Dear design office,

We run the lamp rooms for a group of gassy coal mines and need a new oil-burning flame safety lamp. The miner carries it for light and reads firedamp from the height of its flame. We expect to take about 3,000 a year.

It must burn through a 12 hour shift on one filling and give at least half a candle. It must not light the gas around it, even in a current of 8 m/s. One damaged flame barrier must not make it unsafe, and a lamp put together with a barrier left out must show this in the lamp room.

Nobody may open it underground. It should open only with a key that we keep, and hold against a 10 N m twist on any part that unscrews. Whatever shields the flame from the wind must also stay on while the lamp is closed. The miner does need to raise, lower and clean the wick while the lamp is lit and shut.

The roadways are wet and dusty, and lamps get knocked against props and rails. A straight edge must not be able to reach the glass. The lamp hangs from bars 12 mm thick, and its hanger must take a 100 N snatch.

Our racks give 300 mm of height with the hanger laid down, and round places 105 mm across for the body. The hanger may stick out at the side. Empty, the lamp should weigh no more than 1.6 kg.

This is a middle-priced product. We will pay for safety and for a lamp that can be repaired, but not for decoration.

Regards,
Lamp rooms manager

# The design

**What can go wrong underground**

Three failures matter: flame getting out, the lamp being opened, and the glass breaking. The loads are small by comparison: 100 N on the hanger, and 10 N m from a strong pair of hands. So the joints and the air path settle the layout.

**Air comes in above the glass**

Air could enter under the burner, which suits the flame, but that inlet would need its own gauze down among oil and char. We bring air in above the glass instead, through the same gauzes that let the hot gas out. The cost is that fresh air sinks against rising gas, so the light must be tested.

Air enters six side slots, 27 by 4.3 mm, and eighteen upright 4.5 mm holes (286 mm²). It then rises through 24 holes of 4 mm in the bonnet ring, 302 mm² in all. Nine outlets under the crown give about 1,500 mm², and their lower edges stand 18.5 mm above the outer gauze.

**Two gauzes, and neither can be forgotten**

Two steel gauzes of 28 meshes an inch stand one inside the other, at least 1.25 mm apart above their clamped feet. Each has its foot folded double and is crimped into its own brass ring, so the glass clamps the mesh itself.

Each gauze with its ring fills 2.3 mm of the clamped stack. The retaining ring below has only 0.8 mm of spare travel, and the two gaskets can spring back 0.6 mm. Leave one gauze out and the glass is at least 0.9 mm loose, so it rattles.

**The glass, and who clamps it**

The glass is 58 mm across and 60 mm high, with a 4.5 mm wall. The pot could press it up directly and save a part, but then every filling would load the glass afresh. A separate M65x1 retaining ring clamps it in the frame, and the seated pot stands 0.3 mm clear of that ring.

Pillars on a 36.5 mm radius guard the glass. With four, a straight edge would lie 36.5 × cos 45° + 2.25 = 28.1 mm from the axis, inside the 29 mm glass. Six put it at 33.9 mm, 4.9 mm clear.

**One key locks everything**

A lead seal only shows that a lamp has been opened. We use a screw under the pot, driven by a square socket key. Its coned point passes up through the pot's collar into one of fifteen V grooves in the lower ring. A single hole would need the pot to stop at one exact angle; the ring of grooves accepts the screw over about four fifths of a turn. The screw tightens on its own shoulder and stops 0.3 mm short of touching the groove, so it never jacks the pot off its seat.

The bonnet needs no second key. One pillar is a tube with a loose stainless rod inside. Screwing on the pot lifts the rod 2.4 mm into a groove of the bonnet ring; take the pot off and it drops.

**Oil below, a wire through it**

The pot has 19 mm of oil depth in an 82 mm bore. That is 100 ml, or about 97 ml after tubes and corners. At an estimated 5 ml an hour, a shift needs 60 ml. The floor is raised 22 mm, which leaves room for the lock and the trimming handle.

A wick wheel would need a packed spindle through the pot wall, or gears to turn it from below. A pointed 1.5 mm spring wire does the job through a close tube that opens above the oil. It pierces the wick through a window in the holder and moves it 5.7 mm a stroke. Swung out and raised, its hook scrapes char off most of the wick's top. A notch in the holder's flange vents the pot inside the glass.

**Shield, crown and hook**

The bonnet is 0.8 mm steel under a 1.2 mm domed crown that overhangs the outlets by more than 10 mm. The hook is 5 mm C45 wire. At 100 N on a 32 mm lever the bow sees 3,200 N mm / 12.3 mm³ = 260 MPa, and somewhat more on the inside of the curve, so the bow is hardened and tempered, to yield at about 490 MPa. Its mouth is about 15 mm.

**Making 3,000 a year**

- **Bonnet:** a rolled and seamed cone would put a joint in the hot gas, so we deep-draw it. The blank is about 200 mm for a 73 mm cup, a ratio of 2.7, which takes several draws and an anneal. The taper opens towards the mouth, and the outlets are punched afterwards.
- **Pot, crown and gauze rings:** each pressed from a single thickness of sheet, with rounded corners.
- **Bonnet, upper and lower rings:** cast brass, turned all over. Grooves and holes are cut in time with the threads.
- **Collar and retaining ring:** turned from hollow brass bar.
- **Small turned parts:** bar, or drawn tube for the wire's guide. The lock screw's bar comes quenched and tempered, the lock rod's cold-drawn.
- **Eye, hook, trimming wire and number plate:** the eye is forged, hook and wire are bent, and the plate is cut by laser and rolled.
- **Bought:** glass, gauzes, ceramic fibre gaskets, wick, rivets and an M5 washer.

**Putting it together**

1. Rivet the lock tube into the pot cover, then solder on collar, burner neck and guide tube. Solder the cover to the shell, then add floor and number plate.
2. Tap the lock tube's nut, wash, blacken and oil the pot. Fit lock screw and bush.
3. Fit wick holder and keep ring, feed the wire down and bend its handle. Thread the wick.
4. Rivet five pillars between the rings, trapping tube pillar and rod; solder the tube.
5. Load gauzes, gasket, glass and gasket from below, and tighten the retaining ring.
6. Rivet up bonnet, crown and bonnet ring with eye and hook, and screw the bonnet on.
7. Screw frame and pot together and run up the lock screw.

**Against the brief**

- **Rack height 300 mm:** met, 272 mm to the top of the eye with the hook down.
- **Body 105 mm across:** met, 92 mm at the lower ring.
- **Mass 1.6 kg:** met as drawn, about 1.4 kg; the second glass and its clamping come on top, and must be kept within the 0.2 kg left.
- **12 hours:** oil room met; the burning rate is to be tested.
- **Half a candle:** to be tested.
- **Reading firedamp:** to be tested, by comparing the flame's height in known mixtures of gas and air.
- **No ignition at 8 m/s, or with one barrier damaged:** to be tested in gas, with each gauze damaged in turn; missed for a broken glass, which has no second barrier behind it. A second glass must stand inside the first, and a lamp put together without it must show this; its clamping, heat and lost light have to be worked out, and the lamp tested in gas after a blow that breaks the outer glass.
- **Missing barrier shows:** met for either gauze, at least 0.9 mm of rattle with a 60 mm glass (one 0.5 mm longer would leave 0.4 mm, so 60 mm must be ordered as the upper limit); missed for a gasket, which leaves only 0.1 mm, so it must be looked for. Each gasket must be cemented to the ring it lies in, so that it cannot be forgotten; a cement that bears the heat and leaves the felt its spring has to be found.
- **Straight edge off the glass:** met, 4.9 mm.
- **Opens only with our key:** missed against a man with tools. The square sits up inside a bush, but pliers or a screwdriver can unscrew the bush, and pliers then reach the square. Thread adhesive in the bush would make this harder. The plain square also relies on keys staying in the lamp room. The bush must be slimmed to fit inside the lock tube, and bush and square moved up to where the tube runs through the pot, out of reach of pliers. Inside the 7 mm tube the bush has no shoulder to tighten on, and the tube stands 0.4 mm from the shell and can hardly grow, so how the bush is held has to be worked out. Both need a drive that no bought tool fits, and hand tools must then be tried on the lock.
- **10 N m on the pot:** to be tested. The screw's point takes 10,000 / 36 = 278 N sideways, about 130 MPa where the collar backs it, but it must first flex 0.1 mm to reach the collar. If the nut holds it rigidly, that alone is 3 × 205,000 × 0.1 × 1.5 / 13.7² = 490 MPa, at which a point of free-cutting steel may take a set. The screw is therefore of 42CrMo4, quenched and tempered to yield at 900 MPa, above the 490 + 130 = 620 MPa that both make together.
- **10 N m on the bonnet:** met. The rod's 4 mm end takes 274 N about 6 mm out, or 260 MPa; at the 230 MPa we allow for plain 303 it would bear only about 9 N m. We order the rod cold-drawn to a proof stress of 350 MPa, which bears 10 × 350 / 260 = 13 N m.
- **Shield stays on:** met in ordinary handling; the bonnet turns back about 27° and stops.
- **Trimming while shut:** met for raising and lowering, 5.7 mm a stroke; the hook misses the last 0.8 mm of the wick's far edge, so cleaning is to be tried on a charred wick, and the hook lengthened if that edge spoils the flame.
- **12 mm bar:** met, through the 15 mm mouth, with the hook tipped over sideways to take the bar.
- **100 N snatch:** the hook holds by the sum above; the whole path through the sheet top is to be pull-tested.
- **Wet, dust and knocks:** to be tested. Blackened steel needs regular oiling.
- **Repair:** met for glass, gauzes, wick and lock screw, which come out by unscrewing; a bent pillar means new riveting.
- **Price:** not costed yet; this has to be done before release, with the second glass and the new lock included.

Some places are tight. The pot's seat is only 0.75 mm wide beside the pillar heads, though a gap 0.3 mm wide and 5.5 mm long lies inside it; the gas tests must show that no flame passes there, or the seat must be widened. The lock tube has a 0.5 mm wall round the bush's thread. The pot's soft solder relies on the burner neck staying near the estimated 90 °C, which must be measured with gas burning inside.

The model that follows has no second glass, cemented gaskets or recessed lock. We cannot release the lamp until all three are in it, it has been costed, and it has passed every test named above.

design.py (build123d, millimetres) builds the pieces and their assembly, and ends with product, the parts list, where each made piece names the folder of its shop programs. Its other words: bodies: what moves as one, the first standing still; joins: how the copies of a body hold; joints: a tree, each at 0 in the pose drawn; after: joints that move first; holds_by: the pair that keeps a setting, or hand, or load; stops: copies that meet at the end of a range; followers: pushed along until they touch; order: each copy with the way it comes from, and how far; show: about six seconds of the product at work; comes_out: pulls right out; slack: loose by nature, but captive; pushed: stays until it is moved on; in_place: wound, tied or threaded where it sits; yearly: how many are made in a year; spec: the ratings, loads, sizes and flows of such a product; turn: leaves its place by turning.

FILE: design.py
"""Bonneted miner's flame safety lamp: oil pot, glass in a pillar frame, two gauzes, bonnet and hook."""
from math import degrees, radians, sqrt, tan

from build123d import *


PLAY, LAP_PLAY, BAND_PLAY = 0.05, 0.1, 0.15  # a side: round turned spigots, between pressings, round the bonnet
UP = (Align.CENTER, Align.CENTER, Align.MIN)
DOWN = (Align.CENTER, Align.CENTER, Align.MAX)

# Threads: ISO metric, 6H/6g. Pot and bonnet threads are timed to their locks by a gauge
POT_THREAD, GLASS_THREAD, BONNET_THREAD, KEEP_THREAD, LOCK_THREAD, BUSH_THREAD = 80, 65, 58, 25, 4, 6
PITCH = {POT_THREAD: 1.5, GLASS_THREAD: 1, BONNET_THREAD: 1.5, KEEP_THREAD: 1, LOCK_THREAD: 0.7, BUSH_THREAD: 0.5}
ROOT = {d: 0.75 * pitch for d, pitch in PITCH.items()}  # depth of an outside thread's relief and lead-in
RELIEF, MOUTH = 1.5, 0.2  # an inside thread's entry chamfer runs from its core to MOUTH beyond its root
POT_RELIEF = 1.5 * PITCH[POT_THREAD]  # on the collar and in the lower ring

# Pot
POT_R, POT_T, POT_CORNER, FOOT_R, FOOT_H, FLARE_Z = 42, 1, 3, 44.6, 2.5, 9
SEAM_Z, COVER_Z, FRAME_Z = 39.5, 47, 48
LAP = 4  # of the shell inside the cover
DECK_R, DECK_Z = 29, 44  # sunk middle of the cover, 1 under the retaining ring
FLOOR_Z = 22  # underside of the raised floor
COLLAR_BORE, COLLAR_H, PILOT_H, LIP_R, LIP_TOP, LIP_H = 67, 8.5, 0.8, 41.4, 0.7, 1.5
PLATE_W, PLATE_H, PLATE_T, PLATE_Z, PLATE_AT = 35, 21, 0.6, 21, -94.5

# Burner
NECK_D, NECK_BEAD_D, NECK_BEAD_H, NECK_H = 28, 30, 3, 13
NECK_SPIGOT_D, NECK_SPIGOT_L, NECK_FLAT, FILLER_D, LEDGE = 24, 2, 10, 10, 5.5
KEEP_D, KEEP_BORE, KEEP_H, KEEP_RIM = 31, 21.5, 10, 3.5
HOLDER_D, HOLDER_H, WICK_D = 7.6, 22.5, 6
WICK_TAIL, WICK_BEND = 28, 10  # lies on the floor
FLANGE_D, FLANGE_T, HOLDER_TAIL, NOTCH_W = 23.6, 2.2, 8, 3.2  # the neck's thread crests centre the flange
VENT_W = 0.8  # the notch runs on so far over the filler hole
WINDOW_Z, WINDOW_W, STROKE, BITE_PLAY = 12.4, 2, 6, 0.3
PRICKER_D, PRICKER_X, PRICKER_AT, PRICKER_BEND, HANDLE_L, HANDLE_Z = 1.5, 8, 90, 3, 16, 2.5
ARM_L, ARM_AT, CLAW_ARC, CLAW_L, CLAW_POINT, CLAW_TIP_D = 5.7, 100, 150, 6, 1.6, 0.6  # the hook at its top
SWING_OUT = -30  # the claw is clear of the holder
STEM_BOW, STEM_FROM, STEM_TO, STEM_BEND = 0.06, 18, 46, 100  # as it sits in the tube
GUIDE_D, GUIDE_END_D, GUIDE_BORE, GUIDE_END_L, GUIDE_OUT = 4, 3, 1.6, 12, 1.5
HOLDER_Z = DECK_Z + LEDGE
NOTCH_X = FILLER_D / 2 - VENT_W
GUIDE_Z = DECK_Z - NECK_SPIGOT_L
GUIDE_L = GUIDE_Z - FLOOR_Z + GUIDE_OUT
TIP_Z = HOLDER_Z + WINDOW_Z + PRICKER_D / 2
STEM_L = TIP_Z - HANDLE_Z
CLAW = Pos(ARM_L, PRICKER_BEND, STEM_L) * Rot(Z=CLAW_ARC) * Pos(CLAW_L, -PRICKER_BEND) * Rot(Y=-90)  # at the point; z runs back along the wire
PRICKER = Pos(PRICKER_X, 0, HANDLE_Z) * Rot(Z=ARM_AT)
BITE = Pos(Z=-HOLDER_Z) * PRICKER * CLAW

# Locks: a coned point enters one of a ring of V grooves, which leave only sharp ridges between them
V_ANGLE, RIDGE_LAND, TIP_D = 60, 0.2, 0.4
V_SLOPE = tan(radians(V_ANGLE / 2))
LOCK_X, POT_GROOVES, POT_GROOVE_DEPTH = 36, 15, 2.8
BONNET_GROOVES, BONNET_GROOVE_DEPTH, ROD_BITE = 6, 3.4, 2.4
LOCK_CLEAR, LOCK_TRAVEL = 0.3, 3.2  # the seated screw's cone stays this far short of its groove; its stroke
LOCK_TUBE_D, LOCK_SPIGOT_D, LOCK_HEAD_D, LOCK_OUT = 7, 5.2, 6.2, 9
LOCK_PLAIN, LOCK_NUT, LOCK_SPARE = 4, 13, 1.2  # the nut's ends, from the tube's top; tapped beyond screw and bush
POINT_D, SHOULDER_D, SHAFT_D, SHAFT_L, SQUARE, SQUARE_H = 3, 5.3, 3.8, 14, 3, 5  # DIN 10 square
BUSH_IN, BUSH_OUT, SOCKET_D, SOCKET_DEPTH, BUSH_SLOT_W, BUSH_SLOT_H = 4.5, 10, 5.6, 8.5, 1.6, 1.2
LOCK_CORE, LOCK_BORE = (d - PITCH[d] for d in (LOCK_THREAD, BUSH_THREAD))
LOCK_TUBE_L = COVER_Z - FLOOR_Z + LOCK_OUT
LOCK_BITE = POT_GROOVE_DEPTH - TIP_D / 2 / V_SLOPE - LOCK_CLEAR
SHAFT_Z = BUSH_IN + LOCK_TRAVEL - LOCK_TUBE_L

# Frame
RING_R, BEAD_R, BEAD_H, LOWER_H, UPPER_Z, UPPER_T = 41, 46, 4, 13.5, 115, 3
UPPER_BORE, UPPER_H, UPPER_RELIEF = 53, 15, 2.5
PILLAR_X, PILLAR_D, BAYS, FRAME_AT = 36.5, 4.5, 6, -54
TENON_D, SINK_D = 3, 4.8  # riveted flush into the upper ring
WELL_D, WELL_DEPTH, HEAD_D, HEAD_H = 4.5, 3.4, 4.2, 0.6  # the lower heads lie deeper than the lock screw reaches
SLEEVE_D = 7.5
SLEEVE_BORE, SLEEVE_END_D, SLEEVE_END_L = 5, 6.6, 1.8
ROD_D, ROD_END_D, ROD_END_L, ROD_HOLE_D = 4.7, 4, 9.5, 4.2
AIR_D = 4.5
SEAT_Z = COVER_Z + COLLAR_H
RECESS_H = SEAT_Z - FRAME_Z
PILLAR_Z = FRAME_Z + LOWER_H
PILLAR_L = UPPER_Z - PILLAR_Z
PILLAR_ANGLES = [360 / BAYS * i for i in range(1, BAYS)]
AIR_ANGLES = [90 / BAYS * i for i in range(4 * BAYS) if i % 4]  # three holes to a bay

# Glass and gauzes
GLASS_D, GLASS_BORE, GLASS_H = 58, 49, 60
GASKET_D, GASKET_T, SQUEEZE = 59.4, 1.2, 0.15  # fills the inner gauze ring; as clamped, and what each face has given
GLASS_ROOM, RETAINER_BORE, RETAINER_D, RETAINER_FLOOR, RETAINER_H = 60, 43, 66.4, 3, 16
KEY_X, KEY_HOLES, KEY_HOLE_D, KEY_HOLE_DEPTH = 25, 4, 4, 2
STOP_GAP = 0.8  # the retaining ring's spare travel, for a glass 0.5 and gaskets 0.1 short
CUP_T, CUP_D, CUP_SKIRT = 0.8, 63, 7.5
INNER_CUP_D, CUP_COLLAR, CUP_BEAD, MESH_T = 61, 7, 0.5, 0.75
MESH_HOLE, MESH_STEP, MESH_COLUMNS = 4, 6, 18  # the open area of 28 meshes an inch, drawn as a coarse grid
OUTER_GAUZE, INNER_GAUZE = (49, 46, 98, 58), (44, 39, 92, 56)  # foot, top, height, flange
FOOT_T = CUP_T + 2 * MESH_T  # what each gauze adds to the stack: without one, the retaining ring stops with the glass loose
GLASS_Z = UPPER_Z - 2 * FOOT_T - GASKET_T - GLASS_H
RETAINER_Z = GLASS_Z - GASKET_T - RETAINER_FLOOR
RETAINER_STOP = SEAT_Z - STOP_GAP - RETAINER_Z

# Bonnet
SKIRT_R, SKIRT_H, BAND_R, BAND_H = 40.5, 8, 38, 20.5
SKIRT_BORE, WEB_Z, WEB_TOP, WEB_HOLES, WEB_AIR_D, WEB_AIR_X = 78, 5, 11, 24, 4, 32.2
SLOTS, SLOT_W, SLOT_H, SLOT_AT = 6, 27, 4.3, -17
RIVET_D, RIVET_HOLE_D, RIVET_HEAD_D, RIVET_HEAD_H, RIVET_Z = 2.5, 2.7, 4.4, 1.5, 133.5
BAND_GRIP, CROWN_GRIP = 2.2, 2.05  # the heads bed down on the curved sheet, and are drawn flat
BONNET_R, BONNET_TOP_R, BONNET_T, BONNET_CORNER = 36.7, 31.8, 0.8, 3.2
OUTLETS, OUTLET_W, OUTLET_H, OUTLET_CORNER, OUTLET_Z, OUTLET_AT = 9, 13, 14.5, 1, 231.5, -96.5
CROWN_R, CROWN_T, CROWN_Z, DOME_R = 42.8, 1.2, 253.5, 200
CROWN_RIVETS, CROWN_RIVET_LEAN = 3, 6
BAND_Z = UPPER_Z + UPPER_T
BONNET_Z = BAND_Z + WEB_TOP + 0.3
BONNET_RIDGE = 180 / BONNET_GROOVES  # the seated bonnet has the lock rod in the middle of a groove
ROD_L = BAND_Z + WEB_Z + ROD_BITE - SEAT_Z
ROD_DROP = SEAT_Z + ROD_END_L - (PILLAR_Z - SLEEVE_END_L)
ROD_RISE = BONNET_GROOVE_DEPTH - ROD_BITE - TIP_D / 2 / V_SLOPE

# Eye and hook
WIRE_D, EYE_R, EYE_H, EYE_AT = 5, 6.5, 9.1, -23
BOSS_D, BOSS_H, SHANK_D, SHANK_L, STUD_D, PEEN_D, PEEN_H = 10, 3, 6.3, 2.5, 5.2, 7.5, 1.5
SWIVEL_D = SHANK_D + 0.5
WASHER_D, WASHER_BORE, WASHER_T = 10, 5.3, 1  # ISO 7089 M5
LOOP_END, LOOP_R, LOOP_ARC, NECK_ARC, HOOK_SHANK, BOW_R, BOW_ARC, HOOK_POINT = 3, 7.5, 295, 60, 10, 32, 275, 1.5
HOOK_AT, HOOK_DIP, HOOK_ROLL, HOOK_Z = -16, 11.9, 12.9, 261.3


def half_section(*corners):
    """Half section through corners (r, z), or (r, z, radius) where they are rounded."""
    with BuildSketch(Plane.XZ) as sketch:
        with BuildLine():
            FilletPolyline([c[:2] for c in corners], radius=[sum(c[2:]) for c in corners], close=True)
        make_face()
    return sketch.sketch


def contour(*corners):
    """Open line through such corners."""
    with BuildLine() as line:
        FilletPolyline([c[:2] for c in corners], radius=[sum(c[2:]) for c in corners[1:-1]])
    return line.wire()


def wall(outside, thickness):
    """Half section of a pressing whose outside runs from the middle to the rim."""
    return Plane.XZ * Face(outside.offset_2d(thickness, side=Side.RIGHT))


def spots(x, angles, z=0):
    return [Rot(Z=angle) * Pos(x, 0, z) for angle in angles]


def radial(count, first, r, z):
    """Places round the axis, with z outward and y up."""
    return [place * Rot(0, 90, 90) for place in spots(r, [first + 360 / count * i for i in range(count)], z)]


def on_dome(top):
    """Places of the crown rivets, square to the dome."""
    return [Pos(Z=top - DOME_R) * Rot(Z=360 / CROWN_RIVETS * i) * Rot(Y=-CROWN_RIVET_LEAN) * Pos(Z=DOME_R) for i in range(CROWN_RIVETS)]


def band_rivets():
    """Places of the ring rivets on the bonnet."""
    return radial(SLOTS, FRAME_AT + SLOT_AT - OUTLET_AT, BAND_R, RIVET_Z - BONNET_Z)


def ridge_angle(r, depth):
    """From a ridge to where the next groove is at full depth."""
    return degrees((depth * V_SLOPE + RIDGE_LAND / 2) / r)


def lock_groove(count, r, depth):
    """One of count V grooves in a face that looks down; it follows the ridge at +X."""
    half, start = depth * V_SLOPE, ridge_angle(r, depth)
    arc = 360 / count - 2 * start
    with BuildPart() as groove:
        revolve(half_section((r - half, 0), (r + half, 0), (r, depth)), revolution_arc=arc)
        with Locations(Pos(r, 0) * Rot(Z=180), Rot(Z=arc) * Pos(r, 0)):
            add(Solid.revolve(half_section((0, 0), (half, 0), (0, depth)).face(), 180, Axis.Z))
    return Rot(Z=start) * groove.part


def shell_contour():
    neck = POT_R - POT_T - LAP_PLAY
    return contour((neck, SEAM_Z + LAP), (neck, SEAM_Z - 0.8, 2), (POT_R, SEAM_Z - 2.6, 3), (POT_R, FLARE_Z, 10), (FOOT_R, FOOT_H, 6), (FOOT_R, 0))


def make_pot_shell():
    with BuildPart() as shell:
        revolve(wall(shell_contour(), POT_T))
    return shell.part


def floor_contour():
    """Its skirt doubles the foot"""
    inset, top = POT_T + LAP_PLAY, FLOOR_Z + POT_T
    return contour((0, top), (POT_R - inset, top, POT_CORNER), (POT_R - inset, FLARE_Z - 0.2, 11), (FOOT_R - inset, FOOT_H - 0.2, 5), (FOOT_R - inset, 0))


def make_pot_floor():
    with BuildPart() as floor:
        revolve(wall(floor_contour(), POT_T))
        with Locations((PRICKER_X, 0)):
            Hole(GUIDE_D / 2 + LAP_PLAY)
        with Locations((-LOCK_X, 0)):
            Hole(LOCK_TUBE_D / 2 + LAP_PLAY)
    return floor.part


def cover_contour():
    deck, rim = DECK_Z - SEAM_Z, COVER_Z - SEAM_Z
    return contour((0, deck), (DECK_R, deck, 2), (DECK_R + rim - deck, rim, POT_CORNER), (POT_R, rim, POT_CORNER), (POT_R, 0))


def make_pot_cover():
    with BuildPart() as cover:
        revolve(wall(cover_contour(), POT_T))
        with BuildSketch():  # a D hole, which keys the burner neck
            Circle(NECK_SPIGOT_D / 2 + PLAY)
            split(bisect_by=Plane.YZ.offset(-NECK_FLAT - PLAY))
        extrude(amount=COVER_Z - SEAM_Z, mode=Mode.SUBTRACT)
        with Locations((-LOCK_X, 0, COVER_Z - SEAM_Z + POT_T)):  # LOCK_HEAD_D across at the cover's face
            CounterSinkHole(LOCK_SPIGOT_D / 2 + PLAY, LOCK_HEAD_D / 2 + POT_T, counter_sink_angle=90)
    return cover.part


def make_collar():
    """Its top is the seat that shuts the flame chamber, inside both locks; its lip centres it on the cover's shoulder."""
    r, root, lip = POT_THREAD / 2, ROOT[POT_THREAD], LIP_TOP
    with BuildPart() as collar:
        revolve(half_section((0, lip - LIP_H), (LIP_R, lip - LIP_H), (LIP_R, lip), (r - root, lip), (r - root, lip + POT_RELIEF), (r, lip + POT_RELIEF),
                             (r, COLLAR_H - PILOT_H - root), (r - root, COLLAR_H - PILOT_H), (r - root, COLLAR_H), (0, COLLAR_H)))
        revolve(half_section((0, 0), (POT_R, 0, POT_CORNER), (POT_R, -LAP), (0, -LAP)), mode=Mode.SUBTRACT)
        Hole(COLLAR_BORE / 2)
        with Locations((-LOCK_X, 0)):
            Hole(POINT_D / 2 + LAP_PLAY)
    return collar.part


def make_number_plate():
    with BuildPart() as plate:
        Cylinder(POT_R + PLATE_T, 2 * PLATE_H, rotation=(0, 0, 180))
        Hole(POT_R)
        with BuildSketch(Plane.YZ):
            Ellipse(PLATE_W / 2, PLATE_H / 2)
        extrude(amount=2 * POT_R, mode=Mode.INTERSECT)
    return plate.part


def make_burner_neck():
    spigot, body, bead, under = NECK_SPIGOT_D / 2, NECK_D / 2, NECK_BEAD_D / 2, NECK_H - NECK_BEAD_H
    with BuildPart() as neck:
        revolve(half_section((0, -NECK_SPIGOT_L), (spigot, -NECK_SPIGOT_L), (spigot, 0), (body, 0), (body, under),
                             (bead, under, 0.8), (bead, NECK_H, 0.8), (0, NECK_H)))
        with Locations((0, 0, NECK_H)):
            CounterBoreHole(FILLER_D / 2, KEEP_THREAD / 2, NECK_H - LEDGE)
        chamfer(neck.edges().group_by(Axis.Z)[-1].sort_by(SortBy.RADIUS)[0], MOUTH)
        with Locations((-NECK_FLAT, 0)):
            Box(NECK_D, NECK_D, NECK_SPIGOT_L, align=(Align.MAX, Align.CENTER, Align.MAX), mode=Mode.SUBTRACT)
        with Locations((PRICKER_X, 0)):
            Hole(GUIDE_END_D / 2 + PLAY)
    return neck.part


def make_keep_ring():
    """The rim is knurled, and stands out beyond the neck's bead."""
    r, root, under = KEEP_THREAD / 2, ROOT[KEEP_THREAD], KEEP_H - KEEP_RIM
    with BuildPart() as ring:
        revolve(half_section((0, 0), (r, 0), (r, under - RELIEF), (r - root, under - RELIEF), (r - root, under),
                             (KEEP_D / 2, under, 0.4), (KEEP_D / 2, KEEP_H, 0.8), (0, KEEP_H)))
        chamfer(ring.edges().sort_by(Axis.Z)[0], root)
        Hole(KEEP_BORE / 2)
        chamfer(ring.edges().group_by(Axis.Z)[-1].sort_by(SortBy.RADIUS)[0], 0.5)
    return ring.part


def make_wick_holder():
    """The flange covers the filler hole but for the end of its notch, which vents the pot inside the glass and lets drips run back."""
    with BuildPart() as holder:
        Cylinder(FLANGE_D / 2, FLANGE_T, align=UP)
        with Locations((0, 0, -HOLDER_TAIL)):
            Cylinder(HOLDER_D / 2, HOLDER_TAIL + HOLDER_H, align=UP)
        Hole(WICK_D / 2)
        with BuildSketch(Pos(Z=STROKE / 2) * BITE):  # narrow window for the pricker's claw
            SlotOverall(STROKE + PRICKER_D, WINDOW_W)
        extrude(amount=HOLDER_D, mode=Mode.SUBTRACT)
        with BuildSketch(), Locations((NOTCH_X + FLANGE_D / 2, 0)):  # keys on the guide tube
            SlotOverall(FLANGE_D, NOTCH_W)
        extrude(amount=FLANGE_T, mode=Mode.SUBTRACT)
    return holder.part


def make_wick():
    r = WICK_D / 2 + 0.1  # squeezed in the holder
    low = FLOOR_Z + POT_T + r - HOLDER_Z
    with BuildPart() as wick:
        with BuildLine(Plane.YZ):
            FilletPolyline((0, HOLDER_H), (0, low), (WICK_TAIL, low), radius=WICK_BEND)
        with BuildSketch(Plane.XY.offset(HOLDER_H)):
            Circle(r)
        sweep()
        with Locations(BITE):  # the wick is plain: this is the prick that the claw's point makes at each bite
            with Locations((0, 0, -BITE_PLAY)):
                Cylinder(PRICKER_D / 2 + BITE_PLAY, CLAW_L, align=UP, mode=Mode.SUBTRACT)
    return wick.part


def make_guide_tube():
    """Its shoulder bears under the burner neck; its chamfer finds the hole in the floor."""
    with BuildPart() as tube:
        Cylinder(GUIDE_D / 2, GUIDE_L, align=DOWN)
        chamfer(tube.edges().sort_by(Axis.Z)[0], 0.7)
        Cylinder(GUIDE_END_D / 2, GUIDE_END_L, align=UP)
        Hole(GUIDE_BORE / 2)
    return tube.part


def make_pricker(handle=(-HANDLE_L, 0)):
    """A flat hook whose pointed claw swings through the holder's window. The handle hangs straight down until the wire is fitted."""
    with BuildPart() as pricker:
        with BuildLine(Plane.XZ) as stem:  # bowed, so that it springs against the guide tube
            FilletPolyline(handle, (0, 0), (0, STEM_FROM), (STEM_BOW, (STEM_FROM + STEM_TO) / 2), (0, STEM_TO), (0, STEM_L), (ARM_L, STEM_L),
                           radius=[PRICKER_BEND if handle[0] else 0, STEM_BEND, STEM_BEND, STEM_BEND, PRICKER_BEND])
        with BuildLine(Plane.XY.offset(STEM_L)):
            knee = JernArc((ARM_L, 0), (1, 0), PRICKER_BEND, CLAW_ARC)
            PolarLine(knee @ 1, CLAW_L - CLAW_POINT, CLAW_ARC)
        with BuildSketch(stem.wire() ^ 0):
            Circle(PRICKER_D / 2)
        sweep()
        with Locations(CLAW):
            Cone(CLAW_TIP_D / 2, PRICKER_D / 2, CLAW_POINT, align=UP)
    return pricker.part


def make_lock_tube():
    """Riveted flush into the cover, which so bears it both ways. A plain bore keeps its nut away from the solder."""
    r, bore, spigot, head, end = LOCK_TUBE_D / 2, LOCK_BORE / 2, LOCK_SPIGOT_D / 2, LOCK_HEAD_D / 2, -LOCK_TUBE_L
    with BuildPart() as tube:
        revolve(half_section((0, 0), (head, 0), (spigot, spigot - head), (spigot, -POT_T), (r - 0.5, -POT_T), (r, -POT_T - 0.5),
                             (r, end + 1), (r - 0.2, end), (bore, end), (bore, -LOCK_NUT), (0, -LOCK_NUT)))
        Hole(LOCK_CORE / 2)
        with Locations(Pos(Z=end) * Rot(X=180)):
            Hole(LOCK_THREAD / 2, LOCK_TUBE_L - LOCK_PLAIN)
            Hole(BUSH_THREAD / 2, BUSH_IN + LOCK_SPARE)
    return tube.part


def lock_screw_section():
    r, root, point, body, shaft, tip = LOCK_THREAD / 2, ROOT[LOCK_THREAD], POINT_D / 2, SHOULDER_D / 2, SHAFT_D / 2, TIP_D / 2
    end, start, top = SHAFT_Z - SHAFT_L, -LOCK_PLAIN - LOCK_SPARE, COLLAR_H + LOCK_BITE
    return half_section((0, end), (shaft, end), (shaft, SHAFT_Z), (body, SHAFT_Z), (body, -LOCK_NUT), (r - root, -LOCK_NUT), (r - root, RELIEF - LOCK_NUT),
                        (r, RELIEF - LOCK_NUT), (r, start - r + point), (point, start), (point, top - (point - tip) / V_SLOPE), (tip, top), (0, top))

def make_lock_screw():
    """Its shoulder tightens under the tube's nut; its point passes through the collar and stands free in a groove of the lower ring."""
    with BuildPart() as screw:
        revolve(lock_screw_section())
        with BuildSketch(Plane.XY.offset(SHAFT_Z - SHAFT_L)):  # for the lamp room's socket key
            Circle(SHOULDER_D / 2)
            Rectangle(SQUARE, SQUARE, mode=Mode.SUBTRACT)
        extrude(amount=SQUARE_H, mode=Mode.SUBTRACT)
    return screw.part

def make_lock_bush():
    """Keeps the screw in its tube and shrouds the square; it is unscrewed by its slot to change the screw."""
    r, root, body = BUSH_THREAD / 2, ROOT[BUSH_THREAD], LOCK_TUBE_D / 2
    with BuildPart() as bush:
        revolve(half_section((0, -BUSH_OUT), (body, -BUSH_OUT), (body, 0), (r - root, 0), (r - root, RELIEF), (r, RELIEF),
                             (r, BUSH_IN - root), (r - root, BUSH_IN), (0, BUSH_IN)))
        with Locations(Pos(Z=-BUSH_OUT) * Rot(X=180)):
            CounterBoreHole(SHAFT_D / 2 + LAP_PLAY, SOCKET_D / 2, SOCKET_DEPTH)
            Box(BUSH_SLOT_W, 2 * LOCK_TUBE_D, BUSH_SLOT_H, align=DOWN, mode=Mode.SUBTRACT)
    return bush.part


def lower_ring_section():
    pot, glass = POT_THREAD / 2, GLASS_THREAD / 2
    return half_section((pot + MOUTH, 0), (BEAD_R, 0, 1.8), (BEAD_R, BEAD_H, 1.8), (BEAD_R - 2, BEAD_H), (BEAD_R - 2, BEAD_H + 0.5),
                        (RING_R, RECESS_H, 5), (RING_R, LOWER_H, 0.5), (glass, LOWER_H), (glass, RECESS_H + MOUTH), (glass + MOUTH, RECESS_H),
                        (pot, RECESS_H), (pot, MOUTH))


def make_lower_ring():
    with BuildPart() as ring:
        revolve(lower_ring_section())
        with Locations((0, 0, RECESS_H)), PolarLocations(0, POT_GROOVES):  # for the lock screw
            add(lock_groove(POT_GROOVES, LOCK_X, POT_GROOVE_DEPTH), mode=Mode.SUBTRACT)
        with Locations(spots(PILLAR_X, PILLAR_ANGLES, RECESS_H)):
            Cylinder(WELL_D / 2, WELL_DEPTH, align=UP, mode=Mode.SUBTRACT)
            Hole(TENON_D / 2 + PLAY)
        with Locations((PILLAR_X, 0, LOWER_H)):
            CounterBoreHole(ROD_HOLE_D / 2, SLEEVE_END_D / 2 + PLAY, SLEEVE_END_L)
    return ring.part


def make_upper_ring():
    r, root, start = BONNET_THREAD / 2, ROOT[BONNET_THREAD], UPPER_T + UPPER_RELIEF
    with BuildPart() as ring:
        revolve(half_section((0, 0), (RING_R, 0, 1), (RING_R, UPPER_T, 0.6), (r - root, UPPER_T), (r - root, start), (r, start), (r, UPPER_H), (0, UPPER_H)))
        chamfer(ring.edges().sort_by(Axis.Z)[-1], root)
        Hole(UPPER_BORE / 2)
        with Locations(spots(PILLAR_X, PILLAR_ANGLES, UPPER_T)):
            CounterSinkHole(TENON_D / 2 + PLAY, SINK_D / 2, counter_sink_angle=90)
        with Locations(Pos(PILLAR_X, 0) * Rot(X=180)):
            CounterBoreHole(ROD_HOLE_D / 2, SLEEVE_END_D / 2 + PLAY, SLEEVE_END_L)
        with Locations(spots(PILLAR_X, AIR_ANGLES)):
            Hole(AIR_D / 2)
    return ring.part


def make_pillar():
    r, tenon, head, low, high = PILLAR_D / 2, TENON_D / 2, SINK_D / 2, RECESS_H + WELL_DEPTH - LOWER_H, PILLAR_L + UPPER_T
    with BuildPart() as pillar:
        revolve(half_section((0, low - HEAD_H), (HEAD_D / 2, low - HEAD_H), (HEAD_D / 2, low), (tenon, low), (tenon, 0), (r, 0),
                             (r, PILLAR_L), (tenon, PILLAR_L), (tenon, high - head + tenon), (head, high), (0, high)))
    return pillar.part


def make_tube_pillar():
    with BuildPart() as tube:
        Cylinder(SLEEVE_D / 2, PILLAR_L)
        Cylinder(SLEEVE_END_D / 2, PILLAR_L + 2 * (SLEEVE_END_L - 0.1))
        Hole(SLEEVE_BORE / 2)
    return tube.part


def make_lock_rod():
    r, end, step = ROD_D / 2, ROD_END_D / 2, ROD_L - ROD_END_L
    with BuildPart() as rod:
        revolve(half_section((0, 0), (end - 0.3, 0), (end, 0.3), (end, ROD_END_L), (r, ROD_END_L), (r, step), (end, step),
                             (end, ROD_L - (end - TIP_D / 2) / V_SLOPE), (TIP_D / 2, ROD_L), (0, ROD_L)))
    return rod.part


def make_retaining_ring():
    """Its body fills the collar's bore but for a flame-tight gap, and pilots the pot; its shoulder stops under the lower ring."""
    r, root, body, foot, room = GLASS_THREAD / 2, ROOT[GLASS_THREAD], RETAINER_D / 2, DECK_R, GLASS_ROOM / 2
    with BuildPart() as ring:
        revolve(half_section((0, 0), (foot, 0), (body, body - foot), (body, RETAINER_STOP), (r - root, RETAINER_STOP), (r - root, RETAINER_STOP + RELIEF),
                             (r, RETAINER_STOP + RELIEF), (r, RETAINER_H - root), (r - root, RETAINER_H), (room + 1, RETAINER_H),
                             (room, RETAINER_STOP + RELIEF), (room, RETAINER_FLOOR), (0, RETAINER_FLOOR)))
        Hole(RETAINER_BORE / 2)
        with PolarLocations(KEY_X, KEY_HOLES):  # for the lamp room's pin key
            Hole(KEY_HOLE_D / 2, KEY_HOLE_DEPTH)
    return ring.part


def make_plain_ring(outside, bore, height):
    with BuildPart() as ring:
        Cylinder(outside / 2, height, align=UP)
        Hole(bore / 2)
    return ring.part


def beaded(r, depth):
    """Corners of the bead that is rolled into a ring's collar and its gauze together."""
    return [(r, CUP_COLLAR - 1, 2), (r - depth, CUP_COLLAR - 3, 2), (r, CUP_COLLAR - 5, 2)] if depth else []


def cup_contour(gauze, outside, skirt, bead):
    collar = gauze[0] / 2 + CUP_T
    return contour((collar, CUP_COLLAR), *beaded(collar, bead), (collar, 0, 1.5 * CUP_T), (outside / 2, 0, 3 * CUP_T), (outside / 2, -skirt))


def outer_ring_contour(bead=0):
    return cup_contour(OUTER_GAUZE, CUP_D, CUP_SKIRT, bead)


def inner_ring_contour(bead=0):
    return cup_contour(INNER_GAUZE, INNER_CUP_D, CUP_SKIRT - FOOT_T, bead)


def make_outer_gauze_ring(bead=CUP_BEAD):
    with BuildPart() as ring:
        revolve(wall(outer_ring_contour(bead), CUP_T))
    return ring.part


def make_inner_gauze_ring(bead=CUP_BEAD):
    with BuildPart() as ring:
        revolve(wall(inner_ring_contour(bead), CUP_T))
    return ring.part


def make_gauze(foot, top, height, flange):
    """Its foot is turned out under the ring and folded double, so that the glass clamps the mesh itself."""
    r, rows = foot / 2, range(CUP_COLLAR + MESH_STEP, height - MESH_HOLE, MESH_STEP)
    outside = contour((0, height), (top / 2, height, 2), (r, CUP_COLLAR + 1, 20), *beaded(r, CUP_BEAD), (r, -CUP_T, 2.5 * CUP_T), (flange / 2, -CUP_T))
    with BuildPart() as gauze:
        revolve(wall(outside, MESH_T))
        with BuildSketch(Plane.XY.offset(-FOOT_T)):
            Circle(flange / 2)
            Circle(r + CUP_T, mode=Mode.SUBTRACT)
        extrude(amount=1.5 * MESH_T)
        with Locations([(0, 0, z) for z in rows]), PolarLocations((foot + top) / 4, MESH_COLUMNS, 180 / MESH_COLUMNS):
            Box(MESH_STEP, MESH_HOLE, MESH_HOLE, mode=Mode.SUBTRACT)
        with Locations((0, 0, height)), GridLocations(MESH_STEP, MESH_STEP, 4, 4):
            Box(MESH_HOLE, MESH_HOLE, MESH_STEP, mode=Mode.SUBTRACT)
    return gauze.part


def bonnet_ring_section():
    skirt, hub, seat = SKIRT_BORE / 2, BONNET_THREAD / 2, BONNET_R + BAND_PLAY
    return half_section((skirt, 0), (SKIRT_R, 0), (SKIRT_R, SKIRT_H, 1), (BAND_R, SKIRT_H + 2.5, 3), (BAND_R, BAND_H, 0.4),
                        (seat, BAND_H), (seat, WEB_TOP), (hub, WEB_TOP), (hub, WEB_Z + MOUTH), (hub + MOUTH, WEB_Z), (skirt, WEB_Z))


def make_bonnet_ring():
    with BuildPart() as ring:
        revolve(bonnet_ring_section())
        with PolarLocations(SKIRT_R, SLOTS, SLOT_AT):
            Box(12, SLOT_W, SLOT_H, align=UP, mode=Mode.SUBTRACT)
        with PolarLocations(WEB_AIR_X, WEB_HOLES):
            Hole(WEB_AIR_D / 2)
        with Locations((0, 0, WEB_Z)), PolarLocations(0, BONNET_GROOVES, BONNET_RIDGE):  # for the lock rod
            add(lock_groove(BONNET_GROOVES, PILLAR_X, BONNET_GROOVE_DEPTH), mode=Mode.SUBTRACT)
        with Locations(radial(SLOTS, SLOT_AT, BAND_R, RIVET_Z - BAND_Z)):
            Hole(RIVET_HOLE_D / 2, BAND_GRIP)
    return ring.part


def bonnet_contour():
    top, dome = CROWN_Z - CROWN_T - BONNET_Z, DOME_R - CROWN_T
    corner = (BONNET_TOP_R, top - dome + sqrt(dome**2 - BONNET_TOP_R**2))
    with BuildLine() as line:
        RadiusArc((0, top), corner, dome)
        Polyline(corner, (BONNET_R, BAND_H - WEB_TOP), (BONNET_R, 0))
        fillet(line.vertices().sort_by(Axis.Y)[1:3], BONNET_CORNER)
    return line.wire()


def make_bonnet():
    with BuildPart() as bonnet:
        revolve(wall(bonnet_contour(), BONNET_T))
        with BuildSketch(*radial(OUTLETS, 0, BONNET_R, OUTLET_Z - BONNET_Z)) as outlet:
            with Locations((0, OUTLET_W / 2)):
                Circle(OUTLET_W / 2)
                Rectangle(OUTLET_W, OUTLET_H - OUTLET_W / 2, align=(Align.CENTER, Align.MIN))
            fillet(outlet.vertices().group_by(Axis.Y)[-1], OUTLET_CORNER)
        extrude(amount=-8, mode=Mode.SUBTRACT)
        Hole(SWIVEL_D / 2)
        with Locations(band_rivets() + on_dome(CROWN_Z - BONNET_Z)):
            Hole(RIVET_HOLE_D / 2, 3)
    return bonnet.part


def crown_contour():
    untrimmed = CROWN_R + CROWN_T
    with BuildLine() as line:
        RadiusArc((0, 0), (untrimmed, sqrt(DOME_R**2 - untrimmed**2) - DOME_R), DOME_R)
    return line.wire()


def make_crown():
    with BuildPart() as crown:
        revolve(wall(crown_contour(), CROWN_T))
        Cylinder(CROWN_R, DOME_R, mode=Mode.INTERSECT)
        Hole(SWIVEL_D / 2)
        with Locations(on_dome(0)):
            Hole(RIVET_HOLE_D / 2)
    return crown.part


def make_rivet(grip):
    r, head, high = RIVET_D / 2, RIVET_HEAD_D / 2, RIVET_HEAD_H
    with BuildPart() as rivet:
        with BuildSketch(Plane.XZ):
            with BuildLine():
                TangentArc((0, high), (head, 0), tangent=(1, 0))
                Polyline((head, 0), (r, 0), (r, -grip), (head, -grip))
                TangentArc((0, -grip - high), (head, -grip), tangent=(1, 0))
                Line((0, -grip - high), (0, high))
            make_face()
        revolve()
    return rivet.part


def make_eye():
    boss, shank, stud, head, under = BOSS_D / 2, SHANK_D / 2, STUD_D / 2, PEEN_D / 2, -SHANK_L - WASHER_T
    with BuildPart() as eye:
        revolve(half_section((0, under - PEEN_H), (head, under - PEEN_H, 1), (head, under), (stud, under), (stud, -SHANK_L), (shank, -SHANK_L),
                             (shank, 0), (boss, 0), (boss, BOSS_H / 3, 1), (0, BOSS_H)))
        with Locations((0, 0, EYE_H)):
            Torus(EYE_R, WIRE_D / 2, rotation=(0, 90, 0))
    return eye.part


def hook_path(opened=0):
    """From the loop's end to the point; the first degrees of the loop are straight while it is opened."""
    with BuildLine() as path:
        loop = CenterArc((0, LOOP_R), LOOP_R, NECK_ARC - LOOP_ARC + opened, LOOP_ARC - opened)
        Line(loop @ 0 - (loop % 0) * (LOOP_END + LOOP_R * radians(opened)), loop @ 0)
        neck = JernArc(loop @ 1, loop % 1, LOOP_R, -NECK_ARC)
        shank = PolarLine(neck @ 1, HOOK_SHANK, 90)
        bow = JernArc(shank @ 1, shank % 1, BOW_R, BOW_ARC)
        PolarLine(bow @ 1, WIRE_D, direction=bow % 1)
    return path.wire()


def make_hook(opened=0):
    path = hook_path(opened)
    with BuildPart() as hook:
        with BuildSketch(path ^ 0):
            Circle(WIRE_D / 2)
        sweep(path=path)
        chamfer(hook.faces().filter_by(GeomType.PLANE).edges(), HOOK_POINT)
    return hook.part


POT = Rot(Z=PRICKER_AT)
LOCK = POT * Pos(-LOCK_X, 0, COVER_Z)
FRAME = Rot(Z=FRAME_AT)
BONNET = Pos(Z=BONNET_Z) * Rot(Z=OUTLET_AT)
CROWN = Pos(Z=CROWN_Z) * Rot(Z=OUTLET_AT)
HOOK = Pos(Z=HOOK_Z) * Rot(Z=HOOK_AT) * Rot(-HOOK_DIP, -HOOK_ROLL, 0)

if __name__ == "__main__":
    pillar, gasket = make_pillar(), make_plain_ring(GASKET_D, GLASS_BORE, GASKET_T + 2 * SQUEEZE)
    ring_rivet, crown_rivet = make_rivet(BAND_GRIP), make_rivet(CROWN_GRIP)
    assembly = Compound(children=[
        POT * make_pot_shell(),  # Pot shell-1
        POT * make_pot_floor(),  # Pot floor-1
        POT * Pos(Z=SEAM_Z) * make_pot_cover(),  # Pot cover-1
        POT * Pos(Z=COVER_Z) * make_collar(),  # Collar-1
        Rot(Z=PLATE_AT) * Pos(Z=PLATE_Z) * make_number_plate(),  # Number plate-1
        POT * Pos(Z=DECK_Z) * make_burner_neck(),  # Burner neck-1
        POT * Pos(Z=HOLDER_Z) * make_wick_holder(),  # Wick holder-1
        POT * Pos(Z=HOLDER_Z) * make_wick(),  # Wick-1
        POT * Pos(Z=HOLDER_Z + FLANGE_T) * make_keep_ring(),  # Keep ring-1
        POT * Pos(PRICKER_X, 0, GUIDE_Z) * make_guide_tube(),  # Guide tube-1
        POT * PRICKER * make_pricker(),  # Pricker-1
        LOCK * make_lock_tube(),  # Lock tube-1
        LOCK * make_lock_screw(),  # Lock screw-1
        LOCK * Pos(Z=-LOCK_TUBE_L) * make_lock_bush(),  # Lock bush-1
        FRAME * Pos(Z=FRAME_Z) * make_lower_ring(),  # Lower ring-1
        *[FRAME * place * pillar for place in spots(PILLAR_X, PILLAR_ANGLES, PILLAR_Z)],  # Pillar
        FRAME * Pos(PILLAR_X, 0, PILLAR_Z + PILLAR_L / 2) * make_tube_pillar(),  # Tube pillar-1
        FRAME * Pos(PILLAR_X, 0, SEAT_Z) * make_lock_rod(),  # Lock rod-1
        FRAME * Pos(Z=UPPER_Z) * make_upper_ring(),  # Upper ring-1
        POT * Pos(Z=RETAINER_Z) * make_retaining_ring(),  # Retaining ring-1
        Pos(Z=GLASS_Z - GASKET_T - SQUEEZE) * gasket,  # Gasket-1
        POT * Pos(Z=GLASS_Z) * make_plain_ring(GLASS_D, GLASS_BORE, GLASS_H),  # Glass-1
        Pos(Z=GLASS_Z + GLASS_H - SQUEEZE) * gasket,  # Gasket-2
        Pos(Z=UPPER_Z - FOOT_T) * make_inner_gauze_ring(),  # Inner gauze ring-1
        Pos(Z=UPPER_Z - FOOT_T) * make_gauze(*INNER_GAUZE),  # Inner gauze-1
        Pos(Z=UPPER_Z) * make_outer_gauze_ring(),  # Outer gauze ring-1
        Pos(Z=UPPER_Z) * make_gauze(*OUTER_GAUZE),  # Outer gauze-1
        FRAME * Pos(Z=BAND_Z) * make_bonnet_ring(),  # Bonnet ring-1
        BONNET * make_bonnet(),  # Bonnet-1
        *[BONNET * place * ring_rivet for place in band_rivets()],  # Ring rivet
        CROWN * make_crown(),  # Crown-1
        *[CROWN * place * crown_rivet for place in on_dome(0)],  # Crown rivet
        Pos(Z=CROWN_Z) * Rot(Z=EYE_AT) * make_eye(),  # Eye-1
        Pos(Z=CROWN_Z - SHANK_L - WASHER_T) * make_plain_ring(WASHER_D, WASHER_BORE, WASHER_T),  # Eye washer-1
        HOOK * make_hook(),  # Hook-1
    ])


def made(folder, material, finish, **more):
    return {"folder": folder, "material": material, "finish": finish, **more}


def thread(male, d, z0, z1):
    return {"male": male, "d": d, "pitch": PITCH[d], "from": [0, 0, z0], "to": [0, 0, z1]}


def put(copies, way, travel):
    return {"put": copies if isinstance(copies, list) else [copies], "from": list(way), "travel": travel}


STEEL, BAR, SHEET, CAST = "steel DC01", "brass C360", "brass C260", "brass CC754S"
DARK, BRIGHT, TARNISHED = "blackened steel", "brass", "#4a3c2c brass"
ABOVE, BELOW = [0, 0, 1], [0, 0, -1]
PILLARS = [f"Pillar-{i}" for i in range(1, BAYS)]
RING_RIVETS = [f"Ring rivet-{i + 1}" for i in range(SLOTS)]
TOP_RIVETS = [f"Crown rivet-{i + 1}" for i in range(CROWN_RIVETS)]
UNLOCKED, POT_OFF, BONNET_OFF, KEEP_OFF, RETAINER_OFF = (360 * turns for turns in (-LOCK_TRAVEL / PITCH[LOCK_THREAD], 6, 5, 6, -6))
BOW_CENTRE = (HOOK * Pos(hook_path().edges().sort_by(SortBy.LENGTH)[-1].arc_center)).position
HANG = (BOW_CENTRE - HOOK.position).normalized()

product = {
    "name": "Miner's safety lamp",
    "yearly": 3000,
    "pieces": {
        "Pot shell": made("pot_shell", STEEL, DARK),
        "Pot floor": made("pot_floor", STEEL, DARK),
        "Pot cover": made("pot_cover", STEEL, DARK),
        "Collar": made("collar", BAR, BRIGHT, threads=[thread(True, POT_THREAD, LIP_TOP + POT_RELIEF, COLLAR_H - PILOT_H - ROOT[POT_THREAD])]),
        "Number plate": made("number_plate", SHEET, BRIGHT),
        "Burner neck": made("burner_neck", BAR, TARNISHED, threads=[thread(False, KEEP_THREAD, LEDGE + RELIEF, NECK_H)]),
        "Wick holder": made("wick_holder", BAR, TARNISHED),
        "Keep ring": made("keep_ring", BAR, TARNISHED, threads=[thread(True, KEEP_THREAD, 0, KEEP_H - KEEP_RIM - RELIEF)]),
        "Guide tube": made("guide_tube", SHEET, BRIGHT),
        "Pricker": made("pricker", "stainless spring steel 301", "steel", set=True),
        "Lock tube": made("lock_tube", SHEET, BRIGHT, set=True, threads=[
            thread(False, LOCK_THREAD, -LOCK_NUT, -LOCK_PLAIN), thread(False, BUSH_THREAD, -LOCK_TUBE_L, BUSH_IN + LOCK_SPARE - LOCK_TUBE_L)]),

        # Bar quenched and tempered to yield at 900 MPa
        "Lock screw": made("lock_screw", "steel 42CrMo4", DARK, threads=[thread(True, LOCK_THREAD, RELIEF - LOCK_NUT, -LOCK_PLAIN - LOCK_SPARE - ROOT[LOCK_THREAD])]),
        "Lower ring": made("lower_ring", CAST, BRIGHT, threads=[thread(False, POT_THREAD, 0, RECESS_H - POT_RELIEF), thread(False, GLASS_THREAD, RECESS_H, LOWER_H)]),
        "Pillar": made("pillar", SHEET, BRIGHT, set=True),
        "Tube pillar": made("tube_pillar", BAR, BRIGHT),
        "Lock rod": made("lock_rod", "stainless steel 303", "steel"),  # cold-drawn, proof stress 350 MPa

        "Upper ring": made("upper_ring", CAST, BRIGHT, threads=[thread(True, BONNET_THREAD, UPPER_T + UPPER_RELIEF, UPPER_H)]),
        "Retaining ring": made("retaining_ring", BAR, TARNISHED, threads=[thread(True, GLASS_THREAD, RETAINER_STOP + RELIEF, RETAINER_H - ROOT[GLASS_THREAD])]),
        "Inner gauze ring": made("inner_gauze_ring", SHEET, TARNISHED, set=True),
        "Outer gauze ring": made("outer_gauze_ring", SHEET, TARNISHED, set=True),
        "Bonnet ring": made("bonnet_ring", CAST, BRIGHT, threads=[thread(False, BONNET_THREAD, WEB_Z, WEB_TOP)]),
        "Bonnet": made("bonnet", STEEL, DARK),
        "Crown": made("crown", STEEL, DARK),
        "Eye": made("eye", "mild steel S235", DARK, set=True),
        "Hook": made("hook", "steel C45", DARK, set=True),
        "Lock bush": made("lock_bush", BAR, BRIGHT, threads=[thread(True, BUSH_THREAD, RELIEF, BUSH_IN - ROOT[BUSH_THREAD])]),
        "Glass": {"bought": "borosilicate lamp glass 58 x 60 x 4.5", "material": "glass", "finish": "clear", "grams": 101},
        "Outer gauze": {"bought": "lamp gauze, woven wire mesh 28 an inch, 49 x 98, doubled flange 58", "material": "steel", "finish": DARK, "grams": 35},
        "Inner gauze": {"bought": "lamp gauze, woven wire mesh 28 an inch, 44 x 92, doubled flange 56", "material": "steel", "finish": DARK, "grams": 29},
        "Gasket": {"bought": "ceramic fibre gasket 59.4 x 49 x 1.5, die-cut to order, to 1000 C", "material": "ceramic fibre felt", "finish": "dark grey fabric", "grams": 1},
        "Wick": {"bought": "round cotton wick 6", "material": "cotton", "finish": "dark grey fabric", "grams": 1},
        "Ring rivet": {"bought": f"RIVET {RIVET_D}x{BAND_GRIP}", "finish": DARK},
        "Crown rivet": {"bought": f"RIVET {RIVET_D}x{CROWN_GRIP}", "finish": DARK},
        "Eye washer": {"bought": "ISO7089 M5"},
    },
    "bodies": {
        "pot": ["Pot shell-1"],
        "frame": ["Lower ring-1", *PILLARS, "Tube pillar-1", "Upper ring-1", "Gasket-1", "Glass-1", "Gasket-2",
                  "Inner gauze ring-1", "Inner gauze-1", "Outer gauze ring-1", "Outer gauze-1"],
        "bonnet": ["Bonnet ring-1", "Bonnet-1", "Crown-1", *RING_RIVETS, *TOP_RIVETS],
        "eye": ["Eye-1", "Eye washer-1"],
        "hook": ["Hook-1"],
        "retainer": ["Retaining ring-1"],
        "keep": ["Keep ring-1"],
        "rod": ["Lock rod-1"],
        "lock": ["Lock screw-1"],
        "pricker": ["Pricker-1"],
        "wick": ["Wick-1"],
    },
    "joins": [
        ["Lock tube-1", "Pot cover-1", "stake"],
        # Soft solder. A stepped aluminium dowel, which takes none, plugs and lines up collar and lock tube, and is then pulled out.
        # The lock tube's nut is tapped, and the pot washed, cold-blackened and oiled, before the lock screw goes in
        *[[copy, "Pot shell-1", "solder"] for copy in ("Pot floor-1", "Pot cover-1", "Number plate-1")],
        *[[copy, "Pot cover-1", "solder"] for copy in ("Collar-1", "Burner neck-1", "Lock tube-1")],
        *[[copy, "Pot floor-1", "solder"] for copy in ("Guide tube-1", "Lock tube-1")],
        ["Guide tube-1", "Burner neck-1", "solder"],
        *[["Tube pillar-1", ring, "solder"] for ring in ("Lower ring-1", "Upper ring-1")],
        *[[copy, ring, "stake"] for copy in PILLARS for ring in ("Lower ring-1", "Upper ring-1")],
        # A bead is rolled into each collar and its gauze, over a grooved mandrel
        ["Inner gauze-1", "Inner gauze ring-1", "crimp"],
        ["Outer gauze-1", "Outer gauze ring-1", "crimp"],
        ["Eye-1", "Eye washer-1", "stake"],
    ],
    "joints": [
        {"name": "lock", "type": "screw", "on": "pot", "moves": "lock", "at": LOCK.position, "axis": ABOVE,
         "pitch": PITCH[LOCK_THREAD], "range": [UNLOCKED, 0]},
        {"name": "open", "type": "screw", "on": "pot", "moves": "frame", "at": [0, 0, FRAME_Z], "axis": ABOVE,
         "pitch": PITCH[POT_THREAD], "range": [0, POT_OFF], "after": {"lock": UNLOCKED}, "comes_out": True},
        {"name": "rod", "type": "slide", "on": "frame", "moves": "rod", "at": (FRAME * Pos(PILLAR_X, 0, PILLAR_Z)).position, "axis": ABOVE,
         "range": [-ROD_DROP, ROD_RISE]},
        {"name": "bonnet", "type": "screw", "on": "frame", "moves": "bonnet", "at": [0, 0, BONNET_Z], "axis": ABOVE,
         "pitch": PITCH[BONNET_THREAD], "range": [0, BONNET_OFF], "after": {"lock": UNLOCKED, "open": POT_OFF}, "comes_out": True},
        {"name": "retainer", "type": "screw", "on": "frame", "moves": "retainer", "at": [0, 0, GLASS_Z], "axis": ABOVE,
         "pitch": PITCH[GLASS_THREAD], "range": [RETAINER_OFF, 0], "after": {"lock": UNLOCKED, "open": POT_OFF}, "comes_out": True},
        # To fill, the frame is put aside, the pricker swung out and raised, and the wick holder lifted out after the keep ring
        {"name": "keep", "type": "screw", "on": "pot", "moves": "keep", "at": [0, 0, HOLDER_Z], "axis": ABOVE,
         "pitch": PITCH[KEEP_THREAD], "range": [0, KEEP_OFF], "after": {"lock": UNLOCKED, "open": POT_OFF}, "comes_out": True},
        # Swung out of its window the pricker rises by up to 15, and its hook sweeps char off the wick's top
        {"name": "pricker", "type": "turn-slide", "on": "pot", "moves": "pricker", "at": (POT * Pos(PRICKER_X, 0, DECK_Z)).position, "axis": ABOVE,
         "range": {"slide": [0, STROKE], "turn": [-180, 0]}, "holds_by": ["Pricker-1", "Guide tube-1"]},
        # One stroke; fresh bites feed the whole wick up or down
        {"name": "wick", "type": "slide", "on": "pot", "moves": "wick", "at": [0, 0, HOLDER_Z], "axis": ABOVE,
         "range": [0, STROKE], "holds_by": ["Wick-1", "Wick holder-1"]},
        {"name": "swivel", "type": "hinge", "on": "bonnet", "moves": "eye", "at": [0, 0, CROWN_Z], "axis": ABOVE},
        # Linked rings: the loop also slides round in the eye when the lamp hangs
        {"name": "hook", "type": "ball", "on": "eye", "moves": "hook", "at": HOOK.position, "axis": HOOK.z_axis.direction, "slack": True},
    ],
    "stops": [
        {"joint": "lock", "at": 0, "between": ["Lock screw-1", "Lock tube-1"]},
        {"joint": "lock", "at": UNLOCKED, "between": ["Lock screw-1", "Lock bush-1"]},
        {"joint": "open", "at": 0, "between": ["Lower ring-1", "Collar-1"]},
        {"joint": "bonnet", "at": 0, "between": ["Bonnet ring-1", "Upper ring-1"]},
        {"joint": "retainer", "at": 0, "between": ["Retaining ring-1", "Gasket-1"]},
        {"joint": "keep", "at": 0, "between": ["Keep ring-1", "Wick holder-1"]},
        {"joint": "pricker.slide", "at": 0, "between": ["Pricker-1", "Wick holder-1"]},
        {"joint": "pricker.slide", "at": STROKE, "between": ["Pricker-1", "Wick holder-1"]},
    ],
    "followers": [
        {"joint": "rod", "between": ["Lock rod-1", "Collar-1"], "toward": -1},
        {"joint": "wick", "between": ["Wick-1", "Pricker-1"], "pushed": True},
    ],
    "order": [
        {"put": ["Pot shell-1"]},
        {"group": "cover", "steps": [
            {"put": ["Pot cover-1"]},
            put("Lock tube-1", BELOW, 25), put(["Collar-1", "Burner neck-1"], ABOVE, 20), put("Guide tube-1", BELOW, 20)]},
        put("@cover", ABOVE, 40), put("Pot floor-1", BELOW, 30), put("Number plate-1", Rot(Z=PLATE_AT).x_axis.direction, 15),
        put("Lock screw-1", BELOW, 60), put("Lock bush-1", BELOW, 20),
        put("Wick holder-1", ABOVE, 35), put("Keep ring-1", ABOVE, 30),
        {**put("Pricker-1", ABOVE, 90), "turn": {"at": (POT * PRICKER).position, "axis": ABOVE, "angle": SWING_OUT}},
        {"put": ["Wick-1"], "in_place": "threaded"},
        {"group": "frame", "steps": [
            {"put": ["Lower ring-1"]}, put([*PILLARS, "Tube pillar-1"], ABOVE, 15), put("Lock rod-1", ABOVE, 70), put("Upper ring-1", ABOVE, 20),
            {"group": "outer gauze", "steps": [{"put": ["Outer gauze ring-1"]}, put("Outer gauze-1", BELOW, 110)]},
            put("@outer gauze", BELOW, 175),
            {"group": "inner gauze", "steps": [{"put": ["Inner gauze ring-1"]}, put("Inner gauze-1", BELOW, 105)]},
            put("@inner gauze", BELOW, 170),
            put("Gasket-2", BELOW, 75), put("Glass-1", BELOW, 75), put("Gasket-1", BELOW, 15), put("Retaining ring-1", BELOW, 20),
            {"group": "bonnet", "steps": [
                {"put": ["Bonnet-1"]}, put("Crown-1", ABOVE, 15),
                *[put(copy, (CROWN * place).z_axis.direction, 10) for copy, place in zip(TOP_RIVETS, on_dome(0))],
                {"group": "hanger", "steps": [
                    {"put": ["Eye-1"]},
                    {**put("Hook-1", HOOK.x_axis.direction, 25), "turn": {"at": (HOOK * Pos(Y=LOOP_R)).position, "axis": HOOK.z_axis.direction, "angle": 60}}]},
                put("@hanger", ABOVE, 25), put("Eye washer-1", BELOW, 135), put("Bonnet ring-1", BELOW, 20),
                *[put(copy, (BONNET * place).z_axis.direction, 10) for copy, place in zip(RING_RIVETS, band_rivets())]]},
            put("@bonnet", ABOVE, 105)]},
        put("@frame", ABOVE, 35),
    ],
    "show": [
        {"move": {"lock": UNLOCKED}, "seconds": 0.4},
        {"move": {"open": POT_OFF}, "seconds": 1.3},
        {"move": {"pricker.slide": STROKE}, "seconds": 1.5, "steady": True},
        {"light": True, "seconds": 0.5},
        {"move": {"open": 0}, "seconds": 1.3},
        {"move": {"lock": 0}, "seconds": 0.4},
        {"move": {"hook.lean": -100, "hook.turn": -20}, "seconds": 0.8},
        {"move": {"swivel": 180}, "seconds": 0.8},
    ],
    "spec": {
        "size": [None, None, 272],
        "grams": 1400,
        "hot": {"Wick-1": 300, "Burner neck-1": 90},  # estimates; the flame above the wick is far hotter, but is no piece
        "loads": [{"on": "Eye-1", "newtons": 100, "way": ABOVE},
                  {"on": "Hook-1", "newtons": 100, "way": HANG, "at": BOW_CENTRE + HANG * BOW_R}],
        "work": [{"drive": "pricker.slide", "by": "finger", "out": "wick", "travel": STROKE - BITE_PLAY}],
        "flows": [{"of": "air", "bar": 0, "in": (FRAME * Rot(Z=AIR_ANGLES[1]) * Pos(WEB_AIR_X, 0, BAND_Z + WEB_TOP)).position, "out": [0, 0, GLASS_Z + GLASS_H / 2]},
                  {"of": "air", "bar": 0, "in": [0, 0, GLASS_Z + GLASS_H / 2], "out": [0, 0, OUTLET_Z + OUTLET_H / 2]}],
    },
}
